**Background**

Pilots who race small drones through a live video link want a ready-built 3-inch FPV quadcopter. They add only their own battery, strap and radio receiver. The craft flies outdoors in dry weather, and it regularly crashes onto grass and gravel.

**Goals**

- Wheelbase 140 mm, measured diagonally from motor to motor, with 3-inch propellers.
- Carry 100 g of battery and receiver, at a take-off mass of no more than 300 g.
- Thrust of at least five times the take-off weight, in bursts of 2 s.
- Six minutes of mixed flying on a four-cell, 14.8 V, 650 mAh pack.
- Camera aim that the pilot sets by hand, from level to 40 degrees upward, and that stays put in flight.
- No arm breaks under 100 N pressing across it at the motor.
- A propeller can be changed in the field with one hand tool.
- With propellers and aerial fitted, the craft fits a case of 210 x 250 x 100 mm inside.

**Constraints**

- 2,000 craft a year, at a middle price.
- Pilots' spares must fit: circuit boards with four M2 holes on a 20 x 20 mm square, cameras 19 mm wide with M2 side threads, motors with four M2 threads on a 12 mm circle, and propellers with a 5 mm bore for an M5 stud.
- The battery connects by an XT30 plug, rated at 30 A lasting. The receiver connects by a three-pin plug at 2.54 mm pitch. There must be a place for a receiver of 18 x 18 x 6 mm.
- A pull on the battery plug must not reach the solder joints.
- The maker is a small precision workshop for metal and plastic parts that also assembles electronics. It has no carbon fibre laminate, and its moulding needs walls of about 1 mm to fill reliably.

The designer's answer:

**What the brief asks of the craft**

I aim for 156 g without battery. With the 100 g payload and some growth, I calculate with 270 g.

- Burst thrust: 5 x 270 = 1,350 g, or 338 g per rotor.
- Hover: 270 / 4 = 68 g per rotor.
- Crash: 100 N across an arm, 70 mm from the centre. This far exceeds any flight load, so it sizes the frame.
- Hard landing: I take 10 g, so the pack presses on its plate with 10 N.

**Design decisions**

1. **A wide X, with the propellers beside the body.** In a square X, each motor would sit 49.5 mm from the centre line. A blade reaches 38.2 mm, so it would sweep to within 11.3 mm of that line and hit the nose posts, which reach 12.7 mm. I turn the arms to 38.7 degrees off the cross axis. The motors then stand at 54.6 and 43.8 mm, the blades pass the nose posts with 4.1 mm to spare, and front and rear discs stay 11 mm apart.

2. **One bottom plate with its arms, in 3.2 mm FR4.** Bolted arms could be replaced singly, but they add joints and mass at the most loaded place. I accept that a broken arm costs a whole plate. The weakest section, at the root of a rear arm, is 9.9 mm wide and 44 mm from the motor, so 100 N gives 100 x 44 / (9.9 x 3.2² / 6) = 260 MPa. Glass laminate bears about 400 MPa along its stronger threads and 340 along those that cross them, but only about half as much midway between the two, which is near where the arms lie in a plate cut square to the sheet. The plate is therefore cut at 45 degrees to the weave, which then runs within 45 - 38.7 = 6.3 degrees of every arm; this wastes some sheet. At 2.4 mm the stress would be about 460 MPa. Aluminium 6061 yields at 276 MPa, which leaves hardly any margin, and it is heavier.

3. **Two decks, 25 mm apart.** The board stack's studs end 23.7 mm above the lower deck, which leaves 1.3 mm under the 1.6 mm top plate. Six aluminium standoffs join the plates. The nose pair takes M3 screws because it bears the blows on the nose, and the other four take M2. The pilot's strap passes round the top plate between the middle and tail standoffs, where 20 mm is free.

4. **Outrunner motors that drive the propellers directly.** A 14 x 8 mm stator wound for 3,750 rpm/V would reach 3,750 x 14.8 = 55,500 rpm unloaded. With this propeller I expect 40,000 rpm at 15 A and about 470 g of thrust, an estimate still to be tested.
   - Torque: 2.55 mN m/A x 15 A = 38 mN m. The motor gives 51 at its 20 A peak, but only 25 lasting at 10 A, so full throttle is for bursts.
   - Hover speed: 40,000 x √(68/470) = 15,200 rpm.
   - Thrust of 4.6 N runs from the shaft through a clip and shim into the lower bearing, the base and four M2 screws. It loads the arm to only 12 MPa.

5. **A rotor of aluminium and steel.** The aluminium bell is light, but it can't carry the magnets' flux, so a steel ring with a 0.93 mm wall behind the magnets is pressed into it. Twelve broached grooves place the magnets. Each rotor is balanced with putty to 0.015 g mm, which leaves 0.26 N of shake at 40,000 rpm.

6. **Three-bladed propellers in clear polycarbonate.** The pitch is 57 mm at three quarters of the radius. At 40,000 rpm the tips reach 160 m/s. A blade of constant section would be pulled at ρv²/2 = 1,200 x 160² / 2 = 15 MPa, and these taper outward. Polycarbonate bears about 60 MPa. Rotors on the same diagonal turn the same way, so two hands are needed.

7. **Power board clamped, flight controller on rubber.** The speed controller is lowest and rigid, because twelve stiff motor leads end on it. The flight controller and video transmitter stand on four silicone bobbins with no metal through them. I estimate that they ring at 260 Hz. That is well below the 667 Hz of full throttle, but close to the 253 Hz of hover.

8. **A camera clamped between two plates.** A servo would add mass for a setting made before flight. Two M2 screws press the 1 mm side plates against inserts in the housing. With 50 N of clamp each, friction holds 2 x 50 x 0.2 x 1.3 = 26 N mm. The 5 g camera, with its centre within 10 mm of the axis, asks for at most 5 N mm in a 10 g landing. The range is -4 to 46 degrees. The lens reaches furthest forward at about 32 degrees, and even there it stays 1.3 mm behind the bottom plate's nose.

9. **An aerial that rises 35 degrees to the rear.** Upright in the same mount, its tip would stand 122 mm above the ground and miss the case. Lying flat, it would be far from upright in flight. At 35 degrees, a nose-down attitude of 40 degrees brings it to 75.

10. **Two printed pieces at the tail.** The lower one carries the receiver and the upper one the aerial. Both spring onto the rear standoffs with slit sleeves. The battery leads lie in troughs between them and are squeezed by 0.4 mm, so a pull on the plug should stop there.

**Leads and supply**

- The three leads of each motor lie on the arm under a band of cloth tape.
- The 16 AWG battery leads run over the capacitor and between the rear standoffs.
- The camera leads have a slack loop for the whole tilt.
- Four motors at full throttle draw 4 x 15 = 60 A, twice the plug's lasting rating. There is no fuse. A shunt measures the current, and the flight controller holds it to 30 A after 3 s.

**Making**

- Plates: routed FR4, the bottom one at 45 degrees to the weave, as its drawing must state. Inside corners are rounded for the cutter, and the tab slots have round ends.
- Standoffs, motor bases, bells, rings and shafts: turned. 8,000 motors a year suit bar work. Bases and bells are then milled, rings broached, and shafts hardened and ground.
- Propellers, camera housing and back, aerial cup and dome: injection moulded, with draft and walls near 1 mm or more where the form allows. The blades' trailing edges thin to 0.3 mm, and it isn't shown that they fill; a moulding trial must settle their thickness.
- Aerial mount and module seat: printed in nylon powder, since their tilted tubes and undercuts would need a complex mould.
- Speed and flight controllers: our own boards.
- Bought: wound stators, magnets, bearings, transmitter, lens, camera sensor, aerial, bobbins, plugs and screws.

**Assembly and service**

1. Press shaft and ring into the bell, bond the magnets and balance the rotor.
2. Press the bearings into the base, bond the stator, drop in the rotor, and fit shim and clip.
3. Screw the motors to the arms from below.
4. Fit stack screws, foot nuts and spacers, then the speed controller and bobbins. Solder and tape the leads.
5. Add flight controller, transmitter and harnesses.
6. Fit the standoffs and module seat, lay in the battery leads, then push on the aerial mount and fit the aerial.
7. Set the camera and its plates into their slots.
8. Test without propellers, close the top plate with six screws, then fit the propellers.

Six screws open the craft for service. A motor comes off with four screws, three solder joints and its band of tape.

**Check against the brief**

- Wheelbase and propellers: met, 140 mm and 76.4 mm across the blades.
- Take-off mass: met by estimate. The pieces add up to about 170 g, 14 g over my aim, so 270 g with payload. To be weighed.
- Burst thrust: to be tested. The estimate is 4 x 470 / 270 = 7 times the weight, for 3 s.
- Six minutes: to be tested. With a fifth of the charge left in to protect the cells, the pack allows 0.8 x 0.65 Ah / 0.1 h = 5.2 A on average, and I expect hover to take about 4 A. The average for mixed flying has still to be worked out.
- Camera aim: range met, -4 to 46 degrees. Its hold is to be tested.
- Arm under 100 N: 260 MPa by calculation. To be tested, since laminate is weaker off its weave.
- Propeller change: met, one M5 nut, 8 mm across flats.
- Case: met, 186 x 222 x 88 mm.
- Spares, plugs and receiver: met. The board holes lie on a 20 mm square, the camera plates 19 mm apart and the motor holes on a 12 mm circle, and the studs are M5. The plugs are an XT30 and a three-pin one at 2.54 mm. The tray is 18.4 x 18.4 x 7.2 mm inside, for a receiver of 18 x 18 x 6.
- Pull on the battery plug: to be tested.
- Price: not costed.

Weak spots that stay open:

- Glass arms are softer than carbon ones. I estimate that they ring near 117 Hz, so the flight controller's filters must be set low.
- The bobbins may ring at hover speed. A softer grade must bring them well below 253 Hz.
- The nylon tail pieces won't fold in a crash. I must ask the buyer whether they may count as crash spares.
- The speed controller relies on the propellers' wash for cooling. Its temperature at a lasting 30 A has to be calculated before release.
- A hard blow on a rotor can dent its small bearings. Either they grow, or the buyer agrees to motors as spares, which I have still to ask.

The model that follows gives the bottom plate's shape, but not yet the direction of its weave, which must be added. That plate can't be released until an arm along each set of threads has borne the 100 N.

design.py (build123d, millimetres) builds the pieces and their assembly, and ends with product, the parts list, where each made piece names the folder of its shop programs. Its other words: bodies: what moves as one, the first standing still; joins: how the copies of a body hold; joints: a tree, each at 0 in the pose drawn; holds_by: the pair that keeps a setting, or hand, or load; cables: drawn only; order: each copy with the way it comes from, and how far; show: about six seconds of the product at work; in_place: wound, tied or threaded where it sits; yearly: how many are made in a year; spec: the ratings, loads, sizes and flows of such a product; drives: what moves each axis; tools: tool points with their payload; balances: it walks, flies, swims or balances; tolerances: datums, sizes and fits that matter, by piece. Part 1 of 2:

FILE: design.py
"""3-inch FPV quadcopter, 140 mm wheelbase, as sold without battery. The nose points to -y, the craft's left is +x."""

import math

from build123d import *


UP = (Align.CENTER, Align.CENTER, Align.MIN)
DOWN = (Align.CENTER, Align.CENTER, Align.MAX)
OVER = Rot(180, 0, 0)
M2_CLEAR, M3_CLEAR, M2_PITCH, M3_PITCH, THREAD_RUNOUT = 2.2, 3.2, 0.4, 0.5, 2

WHEELBASE, ARM_ANGLE = 140, 38.7
ARM = WHEELBASE / 2
SCREW_HEAD = 2  # the craft stands on its screw heads
BOTTOM_T, TOP_T, SIDE_T = 3.2, 1.6, 1
STANDOFF_L = 25
DECK = SCREW_HEAD + BOTTOM_T
ROOF = DECK + STANDOFF_L
NOSE_POST, MID_POST, TAIL_POST = (10.25, -49.5), (8.5, 18), (8.5, 42.6)
NOSE_POST_D, BODY_POST_D, POST_THREAD_L, POST_CHAMFER = 4.9, 3.6, 8, 0.2
KNURL_TEETH, KNURL_ROWS, KNURL_ANGLE, KNURL_DEEP = 12, 11, 30, 0.1
NOSE_HALF, TAIL_HALF, NOSE_Y, TAIL_Y = 13.2, 11.4, -55.2, 46.2
ARM_ROOT, ARM_NECK = (15, 5.4), (57, 3.5)  # along the arm, half width
MOTOR_PAD = [(*ARM_NECK, 9), (63.5, 7.7, 4), (73.5, 7.7, 7)]
ARM_TIP, ARM_TIP_R, ROOT_R, WAIST_R = 86, 3, 4, 7
GUARD_AT, GUARD_D = 77.7, 4.4
CLIP_HOLE_D = 5
TAIL_END = [(TAIL_HALF, TAIL_Y - 0.3, 3), (3.8, TAIL_Y + 0.2, 1.5), (1.9, 38.2, 2)]
BOTTOM_WINDOWS = [[(3.8, 33.2, 1.2), (6.4, 36.5, 1.2), (3.8, 39.8, 1.2), (1.2, 36.5, 1.2)],
                  [(1.5, -40, 1.2), (6.5, -33, 1.2), (6.5, -27, 1.2), (1.5, -27, 1.2)]]  # under the camera
STACK_VENT_D = 11
TOP_EDGE = [(5.8, -37.7, 6), (7.8, -52.3, 2.5), (12.8, -52.3, 2.5), (12.7, -27.5, 2), (13.8, -25.5, 2), (13.8, -21.5, 4), (12.1, -17, 12), (TAIL_HALF, -6, 40), *TAIL_END]
TOP_WINDOWS = [[(4.5, -28.4, 0.9), (7.4, -26.6, 0.9), (7.6, -33.7, 0.9), (4.6, -32, 0.9)],
               [(2.2, -3, 0.9), (6.4, -7, 0.9), (6.4, -13.3, 0.9), (2.2, -9.3, 0.9)],
               [(2.1, 3.3, 0.8), (6.4, 9.8, 0.8), (7.3, -3, 0.8)],
               [(1.7, 24.7, 0.8), (6.3, 24.5, 0.8), (3.0, 12.5, 0.65), (1.7, 12.5, 0.65)],
               [(2.1, 33.3, 0.6), (5.7, 32.1, 0.8), (8.1, 38.4, 0.7), (6.5, 39, 0.7), (4.9, 35.3, 2.5), (2.5, 34.7, 0.6)]]
TOP_HOLE_Y, TOP_HOLE_D = -20.5, 3
CAMERA_W = 19  # micro FPV camera standard
TAB_YS, TAB_L, SLOT_L, SLOT_W = (-44.3, -23.8), 3.3, 4.6, 1.2
SIDE_X = (CAMERA_W + SIDE_T) / 2
SIDE_FRONT, SIDE_REAR, TAB_ROOT_R = -46.9, -21, 0.55
SIDE_NOTCH = [(SIDE_FRONT, 19, 0.6), (-39.8, 12.8, 2), (SIDE_FRONT, 9.3, 0.6)]
SIDE_ARCH = [(-40, DECK), (-37, 8.9, 4), (-32, 8.9, 4), (-29, DECK)]
SIDE_SCOOP = [(SIDE_REAR - 0.7, 9, 4), (-34.3, 13, 4), (-34.3, 21.5, 5), (SIDE_REAR, 25.5, 2)]

# Motor 1408, 3750 rpm/V. Heights are from the arm's top face.
FOOT_PCD, FOOT_D, FOOT_H, BASE_HUB_D, BASE_FILLET = 12, 3.7, 3, 8.6, 2.5  # 4 x M2 on a 12 mm circle, the standard foot of this size
BEARING_BORE, BEARING_D, BEARING_W, BEARING_SEAT = 2, 5, 2.5, 4.99  # MR52ZZ
BALL_CIRCLE, BALL_D = 3.5, 0.8
JOURNAL_D = BEARING_BORE - 0.01  # h5: it slides through the inner rings with 0.002 to 0.014 of play
TUBE_D, TUBE_BORE, STATOR_SEAT_D = 6.6, 4.2, 7.8
STATOR_D, STATOR_H, STATOR_Z = 14, 8, 5.2
STATOR_TOP = STATOR_Z + STATOR_H
TEETH, TOOTH_W, YOKE_D, SHOE_AT, SHOE_W = 9, 1.5, 8.3, 6.25, 3.8
COIL_IN, COIL_OUT, COIL_END = (4.3, 2.9), (6.2, 4.1), 1.2  # radius and width at each end, overhang
POLES, MAGNET_ARC, AIR_GAP, GLUE_GAP = 12, 24, 0.2, 0.02
BELL_D, BELL_Z, BELL_TOP, SEAT_D, SEAT_Z = 18.8, 4.1, 16.9, 8, 17.3
BELL_BORE, BELL_NECK, BELL_CEILING, HUB_SEAT_D = 17.6, 15, 15, 5.2  # ring and magnets stop on the shoulder under the neck
RING_BORE, RING_Z, RING_TOP = 15.8, 4.2, STATOR_TOP  # the ring's wall carries the magnets' flux without saturating
RIB_BORE, MAGNET_PLAY = 15.2, 0.6  # ribs in the ring space the magnets, with so many degrees of play
PUTTY_H, PUTTY_ARC = 1, 24  # one full dab; a rotor that needs more gets it on the next magnets too
PRESS, RING_PRESS, LEAD_IN = 0.03, 0.06, 0.3
WINDOW_COUNT, WINDOW_Z = 5, 14.2
BIG_WINDOW = [(4.5, 0.9, 0.8), (6.9, 1.85, 1), (8.3, 0.9, 0.8)]  # half of it, along a radius
OVAL_AT, OVAL_L, OVAL_W = 7.3, 3.6, 1.9
FLUTE_W, FLUTE_FROM, FLUTE_DEEP = 1.6, 4.5, 0.6
COLLAR_D, COLLAR_Z, STEP_D, END_PLAY = 6.2, 14.2, 2.9, 0.1
SHIM_D, SHIM_T = 3.2, 0.2  # chosen from 0.1 to 0.3 to set the end play
CLIP_GROOVE_D, CLIP_D, CLIP_T, GROOVE_W, SHAFT_END = 1.5, 4, 0.4, 0.45, -1.4  # DIN 6799 1.5
GROOVE_TOP = GROOVE_W - CLIP_T - SHIM_T
STUD_D, STUD_PITCH, STUD_TOP, STUD_THREAD_L, STUD_HOLE_D, STUD_HOLE_L = 5, 0.8, 30.7, 9, 2.5, 8  # M5, the standard propeller stud
NUT_AF, NUT_H, NUT_FLANGE_D, NUT_COLLAR_D, NUT_HEX_H = 8, 6.9, 11.5, 7.4, 4.9
SLEEVE_FROM, SLEEVE_TO = 54, 61
TAPE_FROM, TAPE_W, TAPE_T = 30, 10, 0.3
MOTOR_WIRE_D, MOTOR_WIRE_PITCH, LEAD_LOOP_AT, LEAD_LOOP_R = 1.5, 1.6, (10.6, 9.1), 5.3

HUB_D, HUB_H, HUB_BORE, HUB_DRAFT, BLADES = 10.6, 6.3, 5, 0.5, 3  # the bore's waist is a light push fit on the plain part of the standard M5 stud
HUB_POCKET_AT, HUB_POCKET_D, HUB_POCKET_H = 3.9, 1.9, 0.5  # one between each two blades; the gate lies in one, clear of the nut
NOSE_EDGE, TAIL_EDGE, EDGE_WEDGE, BLADE_CAMBER = 0.8, 0.3, 20, 0.04
FULLNESS = {0.1: 0.85, 0.3: 1, 0.6: 0.96, 0.85: 0.79}  # thickness along the chord; it stays full toward the tail, to feed the thin edge
# radius, leading edge y and z, trailing edge y and z, thickness
BLADE = [(2.8, 3.9, 5.2, -1.6, 1.7, 2.6), (5, 4.4, 5.3, -3.1, 1.2, 2.4), (7.5, 4.8, 5.4, -5.2, 0.7, 1.8), (10, 5.2, 5.5, -6.5, 0.5, 1.6),
         (13, 5.4, 5.6, -6.8, 0.4, 1.5), (17, 5.6, 5.6, -6.7, 0.5, 1.5), (21, 5.7, 5.6, -6.3, 0.9, 1.5), (25, 5.5, 5.6, -5.6, 1.7, 1.4),
         (29, 4.9, 5.6, -4.7, 2.6, 1.4), (32.5, 4.1, 5.6, -3.9, 3.5, 1.3), (35, 3.0, 5.6, -3.4, 4.2, 1.3), (36.8, 1.6, 5.6, -3.0, 4.8, 1.2), (38.1, -0.4, 5.6, -2.6, 5.3, 1.1)]
# name: side, end, hand (1: anticlockwise from above), angle of a blade
ROTORS = {"front left": (1, -1, -1, 30), "front right": (-1, -1, 1, -6), "rear right": (-1, 1, -1, 25), "rear left": (1, 1, 1, 49)}

# Board stack on the 20 x 20 mm M2 pattern
STACK_PITCH, STACK_SCREW_L = 20, 12
M2_NUT_AF, M2_NUT_H = 4, 1.6
FOOT_SPACER_D, FOOT_SPACER_L = 4, 3
SPACER_L, SPACER_THREAD_L, SPACER_STUD_L = 5, 4, 5
# Four rubber bobbins carry flight controller and transmitter; no metal runs through them.
DAMPER_D, DAMPER_L = 5, 6.5
DAMPER_CORE_D, DAMPER_NUT_L, DAMPER_THREAD_L, DAMPER_HEAD_L, DAMPER_STUD_L = 3.2, 3.6, 3.2, 0.8, 4.5
ESC_T, FC_T, VTX_T = 1.6, 1, 1
ESC_Z = DECK + M2_NUT_H + FOOT_SPACER_L
FC_Z = ESC_Z + ESC_T + DAMPER_L
VTX_Z = FC_Z + FC_T + SPACER_L
ESC_FRONT, ESC_REAR = -18.5, 25.5
ESC_EDGE = [(6, ESC_FRONT, 1), (6, -14, 1), (13.2, -14, 1.5), (13.2, -11.4, 1), (15.8, -11.4, 0.8), (15.8, 11.4, 0.8), (13.2, 11.4, 1), (13.2, 14, 1.5), (6, 14, 1), (6, ESC_REAR, 1)]
PAD_X, PAD_PITCH, BEAD_D, BEAD_H = 14.1, 3.7, 2.6, 1.7
BATTERY_PAD = (3, 21.7)
FC_HALF, FC_FRONT, FC_REAR, FC_R = 13.1, -13.5, 13.5, 3
VTX_HALF, VTX_EAR_D = 10.6, 5
USB_W, USB_L, USB_H, USB_MOUTH = 7.5, 5.2, 2.6, 13.5  # USB micro-B
SH_PITCH, SH_L, SH_H, SH_DEEP, SH_PLUG_L, SH_INSET = 1, 4.25, 2.9, 3, 5, 0.6  # JST SH
VTX_SOCKET_YS = (-2, 0.5)  # on the right side: the flight controller's socket, then the transmitter's
CAMERA_SOCKET_X, COAX_AT = 3, (-5.9, 8.6)
RX_PADS, RX_PAD_Y = (1.4, 3.4, 5.4), 11.9  # signal, 5 V, ground
CAN_D, CAN_L, CAN_Y, CAN_PITCH, CAN_LEAD_D, CAN_LEAD_L = 8, 12, ESC_REAR + 1, 3.5, 0.6, 4  # capacitor
CAN_Z, CAN_PAD = ESC_Z - CAN_LEAD_D / 2, (6, 8, 0.5)  # the pad keeps the can from shaking its leads off
CAMERA_LOOP_R = 4.1  # slack for the whole tilt

# Camera. Its own z is the line of sight, its x the tilt axis.
PIVOT_Y, PIVOT_Z, CAMERA_TILT = -43.5, ROOF - 8.3, 15
TILT_RANGE = (-4, 46)  # from the top plate to the nose standoffs
CAMERA_H, CAMERA_REAR, CAMERA_SHOULDER, CAMERA_FRONT, CAMERA_FACE = 15.4, -6.6, -2, 2.5, 11
EAR_W, EAR_DRAFT, DRAFT = 6, 0.55, 1
INSERT_D, INSERT_L, INSERT_HOLE_L = 3, 3, 4  # M2 heat-set inserts
SENSOR_W, SENSOR_H, SENSOR_T, SENSOR_Z, SENSOR_PLAY = 16, 12.6, 0.8, -5.4, 0.4
CHAMBER_D, CHAMBER_Z, CORING = 10.8, -2.4, (15.4, 5.6, -32)  # length, width and angle
BACK_T, BACK_GAP, BACK_SCREW_D, BACK_SCREW_L, BACK_PILOT_D, BACK_BOSS_D = 1.2, 0.2, 1.4, 6, 1.1, 3.5
BACK_SCREWS, BACK_SOCKET = [(6.3, 4), (-6.3, -4)], (0, 2.5)
LENS_THREAD, LENS_PITCH, LENS_CORE_D = 8, 0.5, 7.2  # M8 x 0.5 board lens
LENS_D, LENS_NECK, LENS_FRONT, GLASS_D, LOCK_RING_D, LOCK_RING_T = 11.6, 5, 8.6, 8.6, 10.8, 1.6
PUPIL_D, LENS_REAR_D = 2.4, 6  # the inner glasses are left out

# Tail. The aerial's own z runs up its stem, from the mouth of its mount.
AERIAL_AT, AERIAL_RISE = (0, 64, 31.5), 35
STEM_D, STEM_FROM, STEM_TO = 4, -22, 78
SLEEVE_GRIP, SLIT_W, SLIT_ANGLE, PRINT_PLAY = 0.1, 0.6, 45, 0.3  # the slits look down, or inward and ahead
STEM_GRIP, POST_SLEEVE_BORE = STEM_D - SLEEVE_GRIP, BODY_POST_D - SLEEVE_GRIP
CAP_D, CAP_WALL, CAP_NECK_D, CUP_H, LIP_H, DOME_H, BOND_LINE = 16.6, 1, 6, 6, 1, 6.4, 0.1
ELEMENT_D, ELEMENT_WIRE = 11, 0.6
MOUNT_TOP, MOUNT_REAR, MOUNT_WALL, MOUNT_POST_D = 28.3, 57, 3.2, 5.4
MOUNT_SLEEVE_D, MOUNT_SLEEVE_L, MOUNT_MOUTH_D, MOUNT_TAPER_L = 7.2, 16, 5.7, 4.5
GUIDE_AT, GUIDE_D, GUIDE_BORE, GUIDE_L, GUIDE_MOUTH = (4.1, 44.6, 27.3), 4.8, 2.8, 3, 0.9  # an open clip takes the receiver's wires one by one
SEAT_TOP, TRAY_Y, TRAY_TILT, TRAY_W, TRAY_H, TRAY_WALL, TRAY_R = 20.6, 52.8, 26, 23, 8.6, 1.4, 2.5
MODULE_W, MODULE_WAY = 18.4, (8, 4)  # an 18 x 18 x 6 radio or satellite receiver is taped in from below, and its wires leave ahead
TRAY_WINDOW = [(5.6, 2.8, 2), (9, 6.6, 1.3), (6.6, 9, 1.3), (2.8, 5.6, 2)]  # a quarter of its four-leaved outline
TRAY_SLOT, SEAT_POST_D = (8, 2.4), TRAY_W - 2 * TAIL_POST[0]
EYE_AT, EYE_D, EYE_SLOT, CHEEK_T = (54, 5), 6.4, (5.6, 3.4), (TRAY_W - MODULE_W) / 2
BATTERY_WIRE_D, RX_WIRE_D = 2.8, 1.1  # 16 and 26 AWG, silicone
# The battery leads cross the tray's front wall in two troughs, where the aerial mount pinches them against a pull on the plug
TROUGH_AT, TROUGH_DIP, LEAD_PINCH = (4.8, 53.8, 20.7), 12, 0.4
MOUNT_Z = TROUGH_AT[2] + BATTERY_WIRE_D / 2 - LEAD_PINCH
XT30_W, XT30_T, XT30_L, XT30_PITCH = 10.2, 5.2, 11, 5  # XT30
XT30_PLACE = Plane((2.3, 64, 22.8), x_dir=(0.9, -0.4, 0.175), z_dir=(0.175, 0.7, 0.7))
PLUG_SLEEVE_D, PLUG_SLEEVE_L = 3.5, 3.5
LEAD_WAYS = {1: Vector(-0.3, 0.2, 1).normalized(), -1: Vector(0.25, 0.45, 1).normalized()}  # how the red and the black lead enter the plug
SERVO_W, SERVO_T, SERVO_L, SERVO_PITCH, CONTACT_W = 7.7, 2.5, 14, 2.54, 1.5  # three-pin servo plug
SERVO_PLACE = Plane((-7, 63, 37.3), x_dir=(0.9, 0.33, 0.3), z_dir=(-0.4, 0.28, 0.892))


def outline(corners):
    """A face on XY from corners (x, y) or (x, y, radius)."""
    points, turns = [Vector(*c[:2]) for c in corners], []
    for k, (corner, p) in enumerate(zip(corners, points)):
        a, b = (points[k - 1] - p).normalized(), (points[(k + 1) % len(points)] - p).normalized()
        half, r = math.radians(a.get_angle(b)) / 2, corner[2] if len(corner) > 2 else 0
        turns.append((p + a * r / math.tan(half), p + (a + b).normalized() * (r / math.sin(half) - r), p + b * r / math.tan(half)) if r else (p, p, p))
    edges = []
    for turn, following in zip(turns, turns[1:] + turns[:1]):
        if (turn[0] - turn[2]).length > 1e-6:
            edges.append(Edge.make_three_point_arc(*turn))
        if (turn[2] - following[0]).length > 1e-6:
            edges.append(Edge.make_line(turn[2], following[0]))
    face = Face(Wire(edges))
    return face if face.normal_at().Z > 0 else -face


def flipped(corners):
    return [(-c[0], *c[1:]) for c in reversed(corners)]


def symmetric(half):
    """The whole outline from its half at x > 0."""
    return half + flipped([c for c in half if c[0]])


def pair(x, y):
    return [(x, y), (-x, y)]


def turned(profile):
    """A face on XZ from corners (diameter, z), to be revolved about Z."""
    return Plane.XZ * outline([(c[0] / 2, *c[1:]) for c in profile])


def on_arm(along, across, end=1):
    """A point of a left arm; across is positive toward the nose or tail."""
    p = Vector(along, across).rotate(Axis.Z, ARM_ANGLE)
    return p.X, end * p.Y


def arm_half_width(along):
    return ARM_ROOT[1] + (ARM_NECK[1] - ARM_ROOT[1]) * (along - ARM_ROOT[0]) / (ARM_NECK[0] - ARM_ROOT[0])


def arm_root(side, index, value, end=1):
    """Where an arm's edge reaches x (index 0) or y (index 1) = value."""
    a, b = (Vector(*on_arm(u, side * w, end)) for u, w in (ARM_ROOT, ARM_NECK))
    p = a + (b - a) * (value - tuple(a)[index]) / tuple(b - a)[index]
    return p.X, p.Y


def arm_edge(end):
    """Round one arm from its side toward the body to its side toward the other arm."""
    return [*[(*on_arm(u, w, end), r) for u, w, r in MOTOR_PAD], (*on_arm(ARM_TIP, 0, end), ARM_TIP_R), *[(*on_arm(u, -w, end), r) for u, w, r in reversed(MOTOR_PAD)]]


def arm_place(side, end):
    """On the deck at the centre, with x along that arm."""
    return Pos(0, 0, DECK) * Rot(0, 0, math.degrees(math.atan2(*reversed((side * on_arm(1, 0)[0], end * on_arm(1, 0)[1])))))


ARMS = [arm_place(side, end) for side, end, _, _ in ROTORS.values()]
MOTORS = [arm * Pos(ARM, 0) for arm in ARMS]
FEET = list(PolarLocations(FOOT_PCD / 2, 4, 45))
STACK_HOLES = [(x * STACK_PITCH / 2, y * STACK_PITCH / 2) for x in (1, -1) for y in (1, -1)]
NOSE_POSTS, BODY_POSTS = pair(*NOSE_POST), pair(*MID_POST) + pair(*TAIL_POST)
TAB_SLOTS = [p for y in TAB_YS for p in pair(SIDE_X, y)]
MOTOR_PADS = [(side * PAD_X, end * (k + 0.5) * PAD_PITCH) for side, end, _, _ in ROTORS.values() for k in range(3)]


def make_bottom_plate():
    with BuildPart() as plate:
        with BuildSketch():
            add(outline(symmetric([(0, NOSE_Y, 14), (NOSE_HALF, NOSE_Y + 3, 2.5), (*arm_root(1, 0, NOSE_HALF, -1), ROOT_R), *arm_edge(-1), (*arm_root(-1, 1, 0), WAIST_R),
                                   *reversed(arm_edge(1)), (*arm_root(1, 0, TAIL_HALF), ROOT_R), *TAIL_END])))
            for window in BOTTOM_WINDOWS:
                add([outline(window), outline(flipped(window))], mode=Mode.SUBTRACT)
            Circle(STACK_VENT_D / 2, mode=Mode.SUBTRACT)
            with Locations(TAB_SLOTS):
                SlotOverall(SLOT_L, SLOT_W, rotation=90, mode=Mode.SUBTRACT)
        extrude(amount=BOTTOM_T)
        with Locations(NOSE_POSTS):
            Hole(M3_CLEAR / 2)
        with Locations(BODY_POSTS + STACK_HOLES + [motor * foot for motor in MOTORS for foot in FEET]):
            Hole(M2_CLEAR / 2)
        with Locations(MOTORS):
            Hole(CLIP_HOLE_D / 2)
        with Locations([arm * Pos(GUARD_AT, 0) for arm in ARMS]):
            Hole(GUARD_D / 2)
    return plate.part


def make_top_plate():
    with BuildPart() as plate:
        with BuildSketch():
            add(outline(symmetric(TOP_EDGE)))
            for window in TOP_WINDOWS:
                add([outline(window), outline(flipped(window))], mode=Mode.SUBTRACT)
            with Locations(TAB_SLOTS):
                SlotOverall(SLOT_L, SLOT_W, rotation=90, mode=Mode.SUBTRACT)
        extrude(amount=TOP_T)
        with Locations(NOSE_POSTS):
            Hole(M3_CLEAR / 2)
        with Locations(BODY_POSTS):
            Hole(M2_CLEAR / 2)
        with Locations((0, TOP_HOLE_Y)):
            Hole(TOP_HOLE_D / 2)
    return plate.part


def make_camera_plate():
    """Drawn flat: its x is the craft's y, its y the height above the floor."""
    with BuildPart() as plate:
        with BuildSketch() as flat:
            add(outline([(SIDE_FRONT, ROOF), *SIDE_NOTCH, (SIDE_FRONT, DECK), *SIDE_ARCH, (SIDE_REAR, DECK), *SIDE_SCOOP, (SIDE_REAR, ROOF)]))
            with Locations([(y, DECK) for y in TAB_YS]):
                RectangleRounded(TAB_L, 2 * (BOTTOM_T - 0.2), 0.3)
            with Locations([(y, ROOF) for y in TAB_YS]):
                RectangleRounded(TAB_L, 2 * TOP_T, 0.3)
            roots = [v for v in flat.vertices() if min(abs(v.Y - DECK), abs(v.Y - ROOF)) < 1e-3 and min(abs(abs(v.X - y) - TAB_L / 2) for y in TAB_YS) < 1e-3]
            fillet(roots, TAB_ROOT_R)
        extrude(amount=SIDE_T)
        with Locations((PIVOT_Y, PIVOT_Z)):
            Hole(M2_CLEAR / 2)
    return plate.part


def tapped_hole(d, pitch, length):
    """The room of a blind thread from z = 0 down, with the end of its drilled core."""
    core, end = d - pitch, length + THREAD_RUNOUT * pitch
    with BuildPart() as hole:
        revolve(turned([(0, 0), (d, 0), (d, -length), (core, -length), (core, -end), (0, -end - 0.3 * core)]))
    return hole.part


def standoff(d, thread, pitch):
    """Plain outside, tapped from both ends."""
    with BuildPart() as post:
        Cylinder(d / 2, STANDOFF_L, align=UP)
        chamfer(post.edges().filter_by(GeomType.CIRCLE), POST_CHAMFER)
        with Locations(Pos(0, 0, STANDOFF_L), OVER):
            add(tapped_hole(thread, pitch, POST_THREAD_L), mode=Mode.SUBTRACT)
    return post.part


def make_nose_standoff():
    with BuildPart() as nick:
        with BuildSketch(Plane((NOSE_POST_D / 2 - KNURL_DEEP, 0, 0))):
            add(outline([(0, 0), (2 * KNURL_DEEP, -2 * KNURL_DEEP), (2 * KNURL_DEEP, 2 * KNURL_DEEP)]))
        extrude(amount=NOSE_POST_D / 3, both=True)
    with BuildPart() as post:
        add(standoff(NOSE_POST_D, 3, M3_PITCH))
        with Locations([(0, 0, (k + 1) * STANDOFF_L / (KNURL_ROWS + 1)) for k in range(KNURL_ROWS)]), PolarLocations(0, KNURL_TEETH):
            with Locations(Rot(KNURL_ANGLE, 0, 0), Rot(-KNURL_ANGLE, 0, 0)):
                add(nick.part, mode=Mode.SUBTRACT)
    return post.part


def make_body_standoff():
    """Its finer knurl is not drawn"""
    return standoff(BODY_POST_D, 2, M2_PITCH)


def make_motor_base():
    with BuildPart() as base:
        with BuildSketch() as cross:
            Circle(BASE_HUB_D / 2)
            for angle in (45, -45):
                SlotCenterToCenter(FOOT_PCD, FOOT_D, rotation=angle)
            fillet([v for v in cross.vertices() if abs(Vector(v).length - BASE_HUB_D / 2) < 1e-3 and abs(v.Y) > 0.1], BASE_FILLET)
        extrude(amount=FOOT_H)
        Cylinder(STATOR_SEAT_D / 2, STATOR_Z, align=UP)
        Cylinder(TUBE_D / 2, STATOR_TOP, align=UP)
        chamfer(base.edges().group_by(Axis.Z)[-1], LEAD_IN)
        mouth, upper = BEARING_SEAT + LEAD_IN, STATOR_TOP - BEARING_W
        revolve(turned([(0, 0), (mouth, 0), (BEARING_SEAT, LEAD_IN), (BEARING_SEAT, BEARING_W), (TUBE_BORE, BEARING_W), (TUBE_BORE, upper), (BEARING_SEAT, upper),
                        (BEARING_SEAT, STATOR_TOP - LEAD_IN), (mouth, STATOR_TOP), (0, STATOR_TOP)]), mode=Mode.SUBTRACT)
        with Locations(FEET):
            Hole(1)  # M2
    return base.part


def make_stator_core():
    with BuildPart() as core:
        with BuildSketch(Plane.XY.offset(STATOR_Z)):
            Circle(YOKE_D / 2)
            with PolarLocations(0, TEETH):
                Rectangle(SHOE_AT, TOOTH_W, align=(Align.MIN, Align.CENTER))
            with PolarLocations(SHOE_AT, TEETH):
                Rectangle(1, SHOE_W, align=(Align.MIN, Align.CENTER))
            Circle(STATOR_D / 2, mode=Mode.INTERSECT)
            Circle(TUBE_D / 2 + GLUE_GAP, mode=Mode.SUBTRACT)
        extrude(amount=STATOR_H)
    return core.part


def make_stator_winding():
    """Nine coils of enamelled wire, joined under the stack."""
    with BuildPart() as coil:
        for radius, width in (COIL_IN, COIL_OUT):
            with BuildSketch(Plane.YZ.offset(radius)), Locations((0, STATOR_Z + STATOR_H / 2)):
                RectangleRounded(width, STATOR_H + 2 * COIL_END, 1.3)
        loft()
        with Locations((0, 0, STATOR_Z)):
            Box(STATOR_D, TOOTH_W, STATOR_H, align=UP, mode=Mode.SUBTRACT)
    with BuildPart() as winding:
        with PolarLocations(0, TEETH):
            add(coil.part)
        with BuildSketch(Plane.XY.offset(STATOR_Z - COIL_END - 0.1)):
            Circle(COIL_IN[0] + 0.7)
            Circle(COIL_IN[0] - 0.1, mode=Mode.SUBTRACT)
        extrude(amount=0.7)
    return winding.part


def make_bearing_outer():
    with BuildPart() as ring:
        revolve(turned([(3.2, 0.15), (4.3, 0.15), (4.3, 0), (BEARING_D, 0), (BEARING_D, BEARING_W), (4.3, BEARING_W), (4.3, BEARING_W - 0.15), (3.2, BEARING_W - 0.15)]))
        with Locations((0, 0, BEARING_W / 2)):
            Torus(BALL_CIRCLE / 2, BALL_D / 2 + 0.02, mode=Mode.SUBTRACT)
    return ring.part


def make_bearing_inner():
    """With the balls as one ring"""
    with BuildPart() as ring:
        Cylinder(1.56, BEARING_W, align=UP)
        with Locations((0, 0, BEARING_W / 2)):
            Torus(BALL_CIRCLE / 2, BALL_D / 2)
        Hole(BEARING_BORE / 2)
    return ring.part


def shaft_profile():
    """From the clip end to the top of the stud."""
    step, seat = STATOR_TOP + END_PLAY, HUB_SEAT_D + PRESS
    return [(JOURNAL_D - LEAD_IN, SHAFT_END), (JOURNAL_D, SHAFT_END + LEAD_IN), (JOURNAL_D, GROOVE_TOP - GROOVE_W), (CLIP_GROOVE_D, GROOVE_TOP - GROOVE_W), (CLIP_GROOVE_D, GROOVE_TOP),
            (JOURNAL_D, GROOVE_TOP), (JOURNAL_D, step), (STEP_D, step), (STEP_D, COLLAR_Z), (COLLAR_D, COLLAR_Z), (COLLAR_D, BELL_CEILING), (seat, BELL_CEILING),
            (seat, SEAT_Z - 0.4), (STUD_D, SEAT_Z - 0.1), (STUD_D, STUD_TOP - 0.5), (STUD_D - 1, STUD_TOP)]


def make_motor_shaft():
    floor = STUD_TOP - STUD_HOLE_L
    with BuildPart() as shaft:
        revolve(turned([(0, SHAFT_END), *shaft_profile(), (STUD_HOLE_D, STUD_TOP), (STUD_HOLE_D, floor), (0, floor - 0.3 * STUD_HOLE_D)]))
    return shaft.part


def big_window():
    return outline(BIG_WINDOW + [(x, -y, r) for x, y, r in reversed(BIG_WINDOW)])


def bell_roof():
    """From the rim to the propeller's seat."""
    return [(BELL_D, BELL_TOP - 0.2), (BELL_D - 0.4, BELL_TOP), (SEAT_D + 0.8, BELL_TOP), (SEAT_D, SEAT_Z)]


def make_motor_bell():
    with BuildPart() as bell:
        revolve(turned([(HUB_SEAT_D, BELL_CEILING + LEAD_IN), (HUB_SEAT_D + LEAD_IN, BELL_CEILING), (BELL_NECK, BELL_CEILING), (BELL_NECK, RING_TOP), (BELL_BORE, RING_TOP),
                        (BELL_BORE, BELL_Z + LEAD_IN), (BELL_BORE + LEAD_IN, BELL_Z), (BELL_D, BELL_Z), *bell_roof(), (HUB_SEAT_D, SEAT_Z)]))
        with BuildSketch(Plane.XY.offset(WINDOW_Z)):
            with PolarLocations(0, WINDOW_COUNT):
                add(big_window())
            with PolarLocations(OVAL_AT, WINDOW_COUNT, 180 / WINDOW_COUNT):
                SlotOverall(OVAL_L, OVAL_W, rotation=90)
        extrude(amount=SEAT_Z - WINDOW_Z, mode=Mode.SUBTRACT)
        with BuildSketch(Plane.XY.offset(BELL_TOP - FLUTE_DEEP)):
            with PolarLocations((FLUTE_FROM + FLUTE_W / 2 + OVAL_AT) / 2, WINDOW_COUNT, 180 / WINDOW_COUNT):
                SlotCenterToCenter(OVAL_AT - FLUTE_FROM - FLUTE_W / 2, FLUTE_W)
        extrude(amount=SEAT_Z - BELL_TOP + FLUTE_DEEP, mode=Mode.SUBTRACT)
    return bell.part


def make_flux_ring():
    """A broached groove for each magnet."""
    outside = BELL_BORE + RING_PRESS
    with BuildPart() as groove:
        revolve(turned([(STATOR_D, RING_Z), (RING_BORE, RING_Z), (RING_BORE, RING_TOP), (STATOR_D, RING_TOP)]), revolution_arc=MAGNET_ARC + MAGNET_PLAY)
    with BuildPart() as ring:
        revolve(turned([(RIB_BORE, RING_Z), (outside, RING_Z), (outside, RING_TOP - 2 * LEAD_IN), (outside - LEAD_IN, RING_TOP), (RIB_BORE, RING_TOP)]))
        with PolarLocations(0, POLES, -MAGNET_PLAY / 2):
            add(groove.part, mode=Mode.SUBTRACT)
    return ring.part


def make_magnet():
    inside, outside = STATOR_D + 2 * AIR_GAP, RING_BORE - 2 * GLUE_GAP
    with BuildPart() as magnet:
        revolve(turned([(inside, STATOR_Z), (outside, STATOR_Z), (outside, STATOR_TOP), (inside, STATOR_TOP)]), revolution_arc=MAGNET_ARC)
    return magnet.part


def make_balancing_putty():
    """A dab on a magnet's end, in the bell's mouth. The balancing machine says where, and how much."""
    inside, outside = STATOR_D + 2 * AIR_GAP, RING_BORE - 2 * GLUE_GAP
    with BuildPart() as putty:
        revolve(turned([(inside, STATOR_Z), (outside, STATOR_Z), (outside, STATOR_Z - PUTTY_H), (inside, STATOR_Z - PUTTY_H, 0.6)]), revolution_arc=PUTTY_ARC)
    return putty.part


def make_shim():
    with BuildPart() as shim:
        Cylinder(SHIM_D / 2, SHIM_T, align=UP)
        Hole(BEARING_BORE / 2 + 0.03)
    return shim.part


def make_e_clip():
    with BuildPart() as clip:
        with BuildSketch():
            Circle(CLIP_D / 2)
            Circle(CLIP_GROOVE_D / 2, mode=Mode.SUBTRACT)
            add(outline([(0, 0.64), (0.5, 0.64), (2.2, 1), (2.2, -1), (0.5, -0.64), (0, -0.64)]), mode=Mode.SUBTRACT)
        extrude(amount=CLIP_T)
    return clip.part


def chord_of(row):
    return Vector(0, row[3] - row[1], row[4] - row[2])


def camber_line(row, share):
    """The blade's middle at that share of the way from the centre of its leading edge to that of its trailing edge."""
    along, between = chord_of(row).normalized(), chord_of(row).length - (NOSE_EDGE + TAIL_EDGE) / 2
    return Vector(*row[:3]) + along * (NOSE_EDGE / 2 + between * share) + Vector(0, 0, BLADE_CAMBER * between * 4 * share * (1 - share))


def aerofoil(row):
    """Round at the nose, thickest at three tenths of the chord, and tapered to a thin trailing edge."""
    along, steps = chord_of(row).normalized(), [0, *FULLNESS, 1]
    back, face = ([camber_line(row, 0) + along.rotate(Axis.X, way * (90 + EDGE_WEDGE)) * NOSE_EDGE / 2,
                   *[camber_line(row, share) + along.rotate(Axis.X, way * 90) * row[5] * full / 2 for share, full in FULLNESS.items()],
                   camber_line(row, 1) + along.rotate(Axis.X, way * (90 - EDGE_WEDGE)) * TAIL_EDGE / 2] for way in (-1, 1))
    return Wire([Edge.make_spline(back, parameters=steps), Edge.make_three_point_arc(back[-1], Vector(*row[:3]) + chord_of(row), face[-1]),
                 Edge.make_spline(face, parameters=steps), Edge.make_three_point_arc(face[0], Vector(*row[:3]), back[0])])


def make_propeller_ccw():
    taper = 2 * HUB_H * math.tan(math.radians(HUB_DRAFT))
    with BuildPart() as propeller:
        Cone(HUB_D / 2, (HUB_D - taper) / 2, HUB_H, align=UP)
        with PolarLocations(0, BLADES):
            add(Solid.make_loft([aerofoil(row) for row in BLADE]))
        revolve(turned([(0, 0), (HUB_BORE + taper / 2, 0), (HUB_BORE, HUB_H / 2), (HUB_BORE + taper / 2, HUB_H), (0, HUB_H)]), mode=Mode.SUBTRACT)
        with Locations((0, 0, HUB_H)), PolarLocations(HUB_POCKET_AT, BLADES, 180):
            Hole(HUB_POCKET_D / 2, HUB_POCKET_H)
    return propeller.part


def make_propeller_cw():
    with BuildPart() as propeller:
        add(make_propeller_ccw())
        mirror(about=Plane.XZ, mode=Mode.REPLACE)
    return propeller.part


def make_propeller_nut():
    with BuildPart() as nut:
        with BuildSketch():
            RegularPolygon(NUT_AF / 2, 6, major_radius=False)
        extrude(amount=NUT_HEX_H)
        revolve(turned([(0, 0), (10, 0), (10, NUT_HEX_H - 0.9), (NUT_COLLAR_D, NUT_HEX_H + 0.1), (0, NUT_HEX_H + 0.1)]), mode=Mode.INTERSECT)
        revolve(turned([(0, 0), (NUT_FLANGE_D, 0, 0.2), (NUT_FLANGE_D, 0.9, 0.3), (NUT_COLLAR_D, 1.7), (NUT_COLLAR_D, NUT_H, 0.7), (5.8, NUT_H), (5.8, NUT_H - 0.3), (0, NUT_H - 0.3)]))
        Hole(STUD_D / 2)
    return nut.part


def cap_screw(length):
    """ISO 4762 M2."""
    with BuildPart() as screw:
        revolve(turned([(0, -length), (1.5, -length), (2, 0.25 - length), (2, 0), (3.8, 0), (3.8, SCREW_HEAD - 0.2), (3.4, SCREW_HEAD), (0, SCREW_HEAD)]))
        with BuildSketch(Plane.XY.offset(SCREW_HEAD)):
            RegularPolygon(0.75, 6, major_radius=False)
        extrude(amount=-1.1, mode=Mode.SUBTRACT)
    return screw.part


def button_screw(d, length, head_d, head_h, key):
    """ISO 7380."""
    with BuildPart() as screw:
        with BuildSketch(Plane.XZ):
            with BuildLine():
                Polyline((0.62 * key, head_h), (0, head_h), (0, -length), (0.38 * d, -length), (d / 2, 0.12 * d - length), (d / 2, 0), (head_d / 2, 0), (head_d / 2, 0.2 * head_h))
                RadiusArc((head_d / 2, 0.2 * head_h), (0.62 * key, head_h), -0.55 * head_d)
            make_face()
        revolve(axis=Axis.Z)
        with BuildSketch(Plane.XY.offset(head_h)):
            RegularPolygon(key / 2, 6, major_radius=False)
        extrude(amount=-0.65 * head_h, mode=Mode.SUBTRACT)
    return screw.part


def make_back_screw():
    with BuildPart() as screw:
        revolve(turned([(0, -BACK_SCREW_L), (0.3, -BACK_SCREW_L), (BACK_SCREW_D, 1.1 - BACK_SCREW_L), (BACK_SCREW_D, 0), (2.7, 0), (2.7, 1.15, 0.5), (0, 1.15)]))
        with Locations((0, 0, 1.15)):
            Box(1.5, 0.35, 1.2, mode=Mode.SUBTRACT)
            Box(0.35, 1.5, 1.2, mode=Mode.SUBTRACT)
    return screw.part


def hexagon_spacer(length):
    """M2, also the nut."""
    with BuildPart() as spacer:
        with BuildSketch():
            RegularPolygon(M2_NUT_AF / 2, 6, major_radius=False)
        extrude(amount=length)
        revolve(turned([(2, 0), (M2_NUT_AF, 0), (5, 0.3), (5, length - 0.3), (M2_NUT_AF, length), (2, length)]), mode=Mode.INTERSECT)
    return spacer.part


def make_foot_spacer():
    with BuildPart() as sleeve:
        Cylinder(FOOT_SPACER_D / 2, FOOT_SPACER_L, align=UP)
        Hole(M2_CLEAR / 2)
    return sleeve.part


def make_stack_spacer():
    """M2, female below and male above."""
    with BuildPart() as spacer:
        add(hexagon_spacer(SPACER_L))
        top = SPACER_L + SPACER_STUD_L
        revolve(turned([(0, SPACER_THREAD_L), (2, SPACER_THREAD_L), (2, top - 0.25), (1.5, top), (0, top)]))
    return spacer.part


def make_damper_rubber():
    with BuildPart() as rubber:
        Cylinder(DAMPER_D / 2, DAMPER_L, align=UP)
        fillet(rubber.edges().filter_by(GeomType.CIRCLE), 0.5)
        Cylinder(DAMPER_CORE_D / 2, DAMPER_NUT_L, align=UP, mode=Mode.SUBTRACT)
        with Locations((0, 0, DAMPER_L)):
            Hole(DAMPER_CORE_D / 2, DAMPER_HEAD_L)
    return rubber.part


def make_damper_nut():
    with BuildPart() as nut:
        Cylinder(DAMPER_CORE_D / 2, DAMPER_NUT_L, align=UP)
        Cylinder(1, DAMPER_THREAD_L, align=UP, mode=Mode.SUBTRACT)  # M2
    return nut.part


def make_damper_stud():
    """The top of its head is z = 0."""
    with BuildPart() as stud:
        revolve(turned([(0, -DAMPER_HEAD_L), (DAMPER_CORE_D, -DAMPER_HEAD_L), (DAMPER_CORE_D, 0), (2, 0), (2, DAMPER_STUD_L - 0.25), (1.5, DAMPER_STUD_L), (0, DAMPER_STUD_L)]))
    return stud.part


def make_speed_controller():
    with BuildPart() as board:
        extrude(outline(symmetric(ESC_EDGE)), ESC_T)
        with Locations(STACK_HOLES):
            Hole(M2_CLEAR / 2)
    return board.part


def make_flight_controller():
    with BuildPart() as board:
        extrude(outline(symmetric([(FC_HALF, FC_FRONT, FC_R), (FC_HALF, FC_REAR, FC_R)])), FC_T)
        with Locations(STACK_HOLES):
            Hole(M2_CLEAR / 2)
    return board.part


def make_transmitter():
    """The board with its chips, button and lamps."""
    with BuildPart() as unit:
        with BuildSketch() as board:
            Rectangle(2 * VTX_HALF, 2 * VTX_HALF)
            with Locations(STACK_HOLES):
                Circle(VTX_EAR_D / 2)
            fillet([v for v in board.vertices() if min(abs(v.X), abs(v.Y)) < STACK_PITCH / 2 - 1], 1.5)
        extrude(amount=VTX_T)
        with Locations(STACK_HOLES):
            Hole(M2_CLEAR / 2)
        for x, y, *size in ((3, -4.5, 6, 6, 0.9), (-3, -7.5, 3.2, 2.5, 0.8), (3, 3, 4, 4, 0.9), (-2.5, 3, 3, 3, 0.9), (-7, -5.2, 3, 3, 1.5), (8.6, -3, 2.5, 3, 1.6)):
            with Locations((x, y, VTX_T)):
                Box(*size, align=UP)
        with Locations((8.8, 3, VTX_T)), GridLocations(1, 1.4, 1, 4):
            Box(1.6, 0.8, 0.6, align=UP)
        with Locations((*COAX_AT, VTX_T)):
            Cylinder(1, 1.2, align=UP)  # U.FL socket
    return unit.part


def make_coax_plug():
    """U.FL."""
    with BuildPart() as plug:
        Cylinder(1.2, 2, align=UP)
        with Locations((0, 2, 1.3)):
            Box(1.6, 3, 1.4)
        Cylinder(1, 1.2, align=UP, mode=Mode.SUBTRACT)
    return plug.part


def sh_socket(pins):
    """JST SH, side entry: the mouth is at y = 0 and faces -y."""
    with BuildPart() as socket:
        Box((pins + 2) * SH_PITCH, SH_L, SH_H, align=(Align.CENTER, Align.MIN, Align.MIN))
        with Locations((0, 0, SH_H / 2)):
            Box((pins + 0.8) * SH_PITCH, 2 * SH_DEEP, 1.9, mode=Mode.SUBTRACT)
        with Locations((0, 0, SH_H / 2 + 1)):
            Box(1, 2 * SH_DEEP, 0.5, mode=Mode.SUBTRACT)  # key
    return socket.part


def sh_plug(pins):
    with BuildPart() as plug:
        with Locations((0, SH_DEEP, SH_H / 2)):
            Box((pins + 0.8) * SH_PITCH + PRESS, SH_PLUG_L, 1.9, align=(Align.CENTER, Align.MAX, Align.CENTER))
        with Locations((0, SH_DEEP, SH_H / 2 + 1)):
            Box(1, SH_PLUG_L, 0.5, align=(Align.CENTER, Align.MAX, Align.CENTER))
        with Locations((0, SH_DEEP - SH_PLUG_L, SH_H / 2)):
            Box((pins + 2) * SH_PITCH, 0.8, 2.6, align=(Align.CENTER, Align.MIN, Align.CENTER))
    return plug.part


def make_usb_socket():
    """The mouth is at y = 0 and faces -y."""
    with BuildPart() as socket:
        extrude(Plane.XZ * outline(symmetric([(USB_W / 2 - 1, 0, 0.4), (USB_W / 2, 1, 0.4), (USB_W / 2, USB_H, 0.5)])), -USB_L)
        extrude(Plane.XZ * outline(symmetric([(USB_W / 2 - 1.1, 0.3), (USB_W / 2 - 0.3, 1.1), (USB_W / 2 - 0.3, USB_H - 0.3)])), -3.6, mode=Mode.SUBTRACT)
        with Locations((0, 2.3, 1.7)):
            Box(5, 3, 0.6)
        with Locations([(x, 2, USB_H) for x in (-2.2, 2.2)]):
            Box(0.7, 1.2, 0.7, mode=Mode.SUBTRACT)
    return socket.part


def make_solder_joint():
    with BuildPart() as bead:
        with Locations((0, 0, BEAD_H - BEAD_D / 2)):
            Sphere(BEAD_D / 2)
        split(bisect_by=Plane.XY)
    return bead.part


def make_capacitor():
    """Its leads point to -z from z = 0."""
    with BuildPart() as can:
        revolve(turned([(0, 0), (CAN_D, 0, 0.5), (CAN_D, 1.4), (CAN_D - 0.7, 2), (CAN_D, 2.6), (CAN_D, CAN_L, 0.5), (0, CAN_L)]))
        with Locations(pair(CAN_PITCH / 2, 0)):
            Cylinder(CAN_LEAD_D / 2, CAN_LEAD_L, align=DOWN)
    return can.part


def make_capacitor_pad():
    with BuildPart() as pad:
        Box(*CAN_PAD, align=UP)
        with Locations((0, 0, CAN_Z - DECK)):
            Cylinder(CAN_D / 2, CAN_L, rotation=(90, 0, 0), mode=Mode.SUBTRACT)
    return pad.part


def make_plug_sleeve(side):
    """Shrunk over a lead's solder joint; it ends short of the plug, whose solder cups are left out"""
    with BuildPart() as sleeve:
        with BuildSketch(Plane(-LEAD_WAYS[side] * PLUG_SLEEVE_L, z_dir=LEAD_WAYS[side])):
            Circle(PLUG_SLEEVE_D / 2)
            Circle(BATTERY_WIRE_D / 2, mode=Mode.SUBTRACT)
        extrude(amount=PLUG_SLEEVE_L + 1)
        split(bisect_by=Plane.XY.offset(-0.6), keep=Keep.BOTTOM)
    return sleeve.part


def xt30_section(less):
    x, y = XT30_W / 2 - less, XT30_T / 2 - less
    return outline([(x, -y, 0.8 - less), (x, y, 0.8 - less), (-x, y, 2.2 - less), (-x, -y, 2.2 - less)])


def make_battery_plug():
    """XT30, male, with a waist for the fingers and slit pins; the leads leave toward -z."""
    floor = XT30_L - 6.5
    with BuildPart() as plug:
        loft([Pos(0, 0, z) * xt30_section(less) for z, less in ((0, 0), (0.6, 0), (1, 0.35), (3, 0.35), (3.4, 0), (XT30_L, 0))], ruled=True)
        extrude(Pos(0, 0, floor) * xt30_section(0.5), XT30_L - floor, mode=Mode.SUBTRACT)
        with Locations([(x, 0, floor) for x in (-XT30_PITCH / 2, XT30_PITCH / 2)]):
            Cylinder(1, XT30_L - 1 - floor, align=UP)
        with Locations([(x, 0, XT30_L - 1) for x in (-XT30_PITCH / 2, XT30_PITCH / 2)]):
            Box(2.2, 0.25, 4, align=DOWN, mode=Mode.SUBTRACT)
            Box(0.25, 2.2, 4, align=DOWN, mode=Mode.SUBTRACT)
    return plug.part


def make_receiver_plug():
    with BuildPart() as plug:
        Box(SERVO_W, SERVO_T, SERVO_L, align=UP)
        for x in (-SERVO_PITCH, 0, SERVO_PITCH):
            with Locations((x, 0, SERVO_L)):
                Box(1.2, 1.2, 2, mode=Mode.SUBTRACT)
            with Locations((x, 0, 0)):
                Box(CONTACT_W, CONTACT_W, SERVO_L - 1, align=UP, mode=Mode.SUBTRACT)
            with Locations((x, -SERVO_T / 2, 9.3)):
                Box(1.7, 1.2, 1.6, mode=Mode.SUBTRACT)  # window of the contact's latch
            with Locations([(x + side, -SERVO_T / 2, 6.8) for side in (-0.7, 0.7)]):
                Box(0.3, 0.8, 3.6, mode=Mode.SUBTRACT)
        with BuildSketch(Plane.XZ.offset(SERVO_T / 2)), Locations((-SERVO_PITCH, 11)):
            RegularPolygon(0.9, 3, rotation=90)  # the key to the signal pin
        extrude(amount=-0.15, mode=Mode.SUBTRACT)
    return plug.part


def make_receiver_contact():
    with BuildPart() as contact:
        Box(CONTACT_W, CONTACT_W, SERVO_L - 1, align=UP)
        with Locations((0, 0, SERVO_L - 1)):
            Box(0.7, 0.7, 5, align=DOWN, mode=Mode.SUBTRACT)
    return contact.part


def round_leads(wall, half_width=0):
    """The section round three motor leads that lie on an arm, or round the leads and the arm."""
    reach, top = MOTOR_WIRE_PITCH + MOTOR_WIRE_D / 2 + 0.1 + wall, MOTOR_WIRE_D + 0.1 + wall
    if not half_width:
        return outline(symmetric([(reach, 0.25 - wall, 0.7 + wall), (reach, top + 0.25, 0.7 + wall)]))
    side = half_width + wall
    return outline(symmetric([(side, -BOTTOM_T - wall, wall), (side, wall / 2, wall), (reach - 0.2, top + 0.15, 0.5 + wall)]))

def make_tape_band():
    with BuildPart() as band:
        for wall, mode in ((TAPE_T, Mode.ADD), (0, Mode.SUBTRACT)):
            loft([Plane.YZ.offset(u) * round_leads(wall, arm_half_width(u)) for u in (TAPE_FROM, TAPE_FROM + TAPE_W)], ruled=True, mode=mode)
    return band.part


def make_shrink_sleeve():
    with BuildPart() as sleeve:
        for wall, mode in ((0.25, Mode.ADD), (0, Mode.SUBTRACT)):
            extrude(Plane.YZ.offset(SLEEVE_FROM) * round_leads(wall), SLEEVE_TO - SLEEVE_FROM, mode=mode)
    return sleeve.part


EARS = [Rot(0, side * 90, 0) * Pos(0, 0, CAMERA_W / 2) for side in (1, -1)]


def drafted(width, height, radius, z0, z1):
    """Two sections of a rounded block that narrows from z0 to z1."""
    less = abs(z1 - z0) * math.tan(math.radians(DRAFT))
    return [Pos(0, 0, z) * outline(symmetric([(width / 2 - k, -height / 2 + k, radius - k), (width / 2 - k, height / 2 - k, radius - k)])) for z, k in ((z0, 0), (z1, less))]


def camera_housing_blank():
    """As moulded, before the lens thread is cut."""
    lean = math.tan(math.radians(EAR_DRAFT))
    with BuildPart() as ears:
        with BuildSketch(Plane.YZ):
            add(outline(symmetric([(EAR_W / 2 + 0.3, CAMERA_REAR), (EAR_W / 2, CAMERA_FRONT, 2)])))
        extrude(amount=CAMERA_W, both=True)
        with BuildSketch(Plane.XZ):
            add(outline(symmetric([(CAMERA_W / 2 - (z - CAMERA_SHOULDER) * lean, z) for z in (CAMERA_REAR, CAMERA_FRONT)])))
        extrude(amount=EAR_W, both=True, mode=Mode.INTERSECT)
    with BuildPart() as housing:
        body = drafted(CAMERA_W - 0.4, CAMERA_H, 1.2, CAMERA_REAR, CAMERA_SHOULDER)
        loft([*body, drafted(CAMERA_FACE, CAMERA_FACE, 3, CAMERA_FRONT, CAMERA_FRONT)[0]], ruled=True)
        add(ears.part)
        loft(drafted(SENSOR_W + SENSOR_PLAY, SENSOR_H + SENSOR_PLAY, 0.5, CAMERA_REAR, SENSOR_Z + SENSOR_T), mode=Mode.SUBTRACT)
        with BuildSketch(Plane.XY.offset(CAMERA_REAR)):
            Circle(CHAMBER_D / 2)
            SlotOverall(*CORING)
        extrude(amount=CHAMBER_Z - CAMERA_REAR, taper=DRAFT, mode=Mode.SUBTRACT)
        with Locations([(x, y, CAMERA_REAR) for x, y in BACK_SCREWS]):
            Cylinder(BACK_PILOT_D / 2, BACK_SCREW_L - BACK_T + 0.7, align=UP, mode=Mode.SUBTRACT)
        with BuildSketch(Plane.XY.offset(CHAMBER_Z)):
            Circle(LENS_CORE_D / 2)
        extrude(amount=CAMERA_FRONT - CHAMBER_Z, taper=DRAFT, mode=Mode.SUBTRACT)
        with Locations(EARS):
            Cylinder(INSERT_D / 2, 2 * INSERT_HOLE_L, mode=Mode.SUBTRACT)
    return housing.part


def make_camera_housing():
    with BuildPart() as housing:
        add(camera_housing_blank())
        Hole(LENS_THREAD / 2)
    return housing.part


def make_pivot_insert():
    with BuildPart() as insert:
        Cylinder(INSERT_D / 2, INSERT_L, align=DOWN)
        Hole(1)  # M2
    return insert.part


def make_camera_back():
    with BuildPart() as back:
        loft(drafted(CAMERA_W - 0.4, CAMERA_H, 1.2, CAMERA_REAR - BACK_GAP, CAMERA_REAR - BACK_T))
        with Locations([(x, y, CAMERA_REAR - BACK_GAP) for x, y in BACK_SCREWS]):
            Cylinder(BACK_BOSS_D / 2, SENSOR_Z - CAMERA_REAR + BACK_GAP, align=UP)  # bosses that clamp the sensor board
        with Locations(BACK_SCREWS):
            Hole(BACK_SCREW_D / 2 + 0.05)
        with Locations((*BACK_SOCKET, CAMERA_REAR)):
            Box(5.6, 3.5, 4, mode=Mode.SUBTRACT)  # for the socket
    return back.part


def make_sensor_board():
    with BuildPart() as board:
        with BuildSketch(Plane.XY.offset(SENSOR_Z)):
            RectangleRounded(SENSOR_W, SENSOR_H, 0.6)
        extrude(amount=SENSOR_T)
        with Locations((0, 0, SENSOR_Z + SENSOR_T)):
            Box(7.5, 6.5, 0.9, align=UP)  # image sensor
        with Locations((0, -2.8, SENSOR_Z)):
            Box(5, 5, 0.8, align=DOWN)  # video processor
        with Locations(BACK_SCREWS):
            Hole(BACK_SCREW_D / 2 + 0.05)
    return board.part


def make_lens():
    with BuildPart() as lens:
        revolve(turned([(LENS_REAR_D, CHAMBER_Z + 0.4), (LENS_THREAD, CHAMBER_Z + 0.4), (LENS_THREAD, LENS_NECK), (LENS_D, LENS_NECK, 0.3), (LENS_D, LENS_FRONT, 0.9),
                        (GLASS_D, LENS_FRONT), (GLASS_D, LENS_FRONT - 0.7), (3, LENS_FRONT - 0.7), (PUPIL_D, LENS_FRONT - 1.5)]))
    return lens.part


def make_lens_glass():
    with BuildPart() as glass:
        with BuildSketch(Plane.XZ):
            with BuildLine():
                Polyline((0, LENS_FRONT + 0.3), (0, LENS_FRONT - 0.7), (GLASS_D / 2, LENS_FRONT - 0.7), (GLASS_D / 2, LENS_FRONT - 0.3))
                TangentArc((0, LENS_FRONT + 0.3), (GLASS_D / 2, LENS_FRONT - 0.3), tangent=(1, 0))
            make_face()
        revolve(axis=Axis.Z)
    return glass.part


def make_lock_ring():
    with BuildPart() as ring:
        with BuildSketch(Plane.XY.offset(CAMERA_FRONT)):
            Circle(LOCK_RING_D / 2)
            with PolarLocations(LOCK_RING_D / 2, 30):
                Rectangle(0.4, 0.4, rotation=45, mode=Mode.SUBTRACT)
            Circle(LENS_THREAD / 2, mode=Mode.SUBTRACT)
        extrude(amount=LOCK_RING_T)
    return ring.part


def make_aerial_stem():
    with BuildPart() as stem:
        revolve(turned([(0, STEM_FROM), (STEM_D - 1.5, STEM_FROM), (STEM_D, STEM_FROM + 1), (STEM_D, STEM_TO + 3), (0, STEM_TO + 3)]))
    return stem.part


def make_aerial_element():
    """Four slanted lobes on a hub, right-hand polarised."""
    z, r = STEM_TO + 3, ELEMENT_D / 2
    with BuildPart() as element:
        with Locations((0, 0, z)):
            Cylinder(1.3, 6, align=UP)
        for k in range(4):
            start, middle, end = (Vector(r, 0, z + h).rotate(Axis.Z, 90 * k + a) for a, h in ((0, 2.2), (35, 3.7), (70, 5.2)))
            for a, b in ((Vector(0, 0, z + 1), start), (start, middle), (middle, end), (end, Vector(0, 0, z + 5.4))):
                with Locations(Plane(a, z_dir=b - a)):
                    Box(ELEMENT_WIRE, ELEMENT_WIRE, (b - a).length + 0.2, align=UP)
    return element.part


def make_aerial_cup():
    inside = CAP_D - 2 * CAP_WALL - 2 * BOND_LINE
    with BuildPart() as cup:
        revolve(turned([(STEM_D + 2 * BOND_LINE, 0), (CAP_NECK_D, 0, 0.3), (CAP_NECK_D + 0.1, 2.2, 0.9), (CAP_D - 0.4, 3.3, 2.4), (CAP_D, CUP_H), (inside, CUP_H), (inside, CUP_H + LIP_H),
                        (inside - 2 * CAP_WALL, CUP_H + LIP_H), (inside - 2 * CAP_WALL - 0.2, 4.3, 1), (STEM_D + 2 * BOND_LINE, 3.1)]))
    return cup.part


def dome_form(wall):
    """The solid that lies so far under the dome's outside."""
    r, h = CAP_D / 2 - wall, DOME_H - wall
    with BuildPart() as form:
        with BuildSketch(Plane.XZ):
            with BuildLine():
                Polyline((0, h), (0, 0), (r, 0), (r, LIP_H))
                Bezier((r, LIP_H), (r - 0.15, 0.75 * h), (0.55 * r, h), (0, h))
            make_face()
        revolve(axis=Axis.Z)
    return form.part


def make_aerial_dome():
    with BuildPart() as dome:
        add(dome_form(0))
        add(dome_form(CAP_WALL), mode=Mode.SUBTRACT)
    return dome.part


AERIAL = Pos(AERIAL_AT) * Rot(AERIAL_RISE - 90, 0, 0)
TRAY = Pos(0, TRAY_Y, SEAT_TOP) * Rot(-TRAY_TILT, 0, 0)


def post_bores(z0, z1):
    """The slit bores of a print's two sleeves, with a lead-in below."""
    with BuildPart() as bores:
        for (x, y), side in zip(pair(*TAIL_POST), (1, -1)):
            with Locations(Pos(x, y, z0) * Rot(0, 0, -90 - side * SLIT_ANGLE)):
                Cylinder(POST_SLEEVE_BORE / 2, z1 - z0, align=UP)
                Cone(POST_SLEEVE_BORE / 2 + LEAD_IN, POST_SLEEVE_BORE / 2, LEAD_IN, align=UP)
                Box(SEAT_POST_D / 2 + 0.2, SLIT_W, z1 - z0, align=(Align.MIN, Align.CENTER, Align.MIN))
    return bores.part
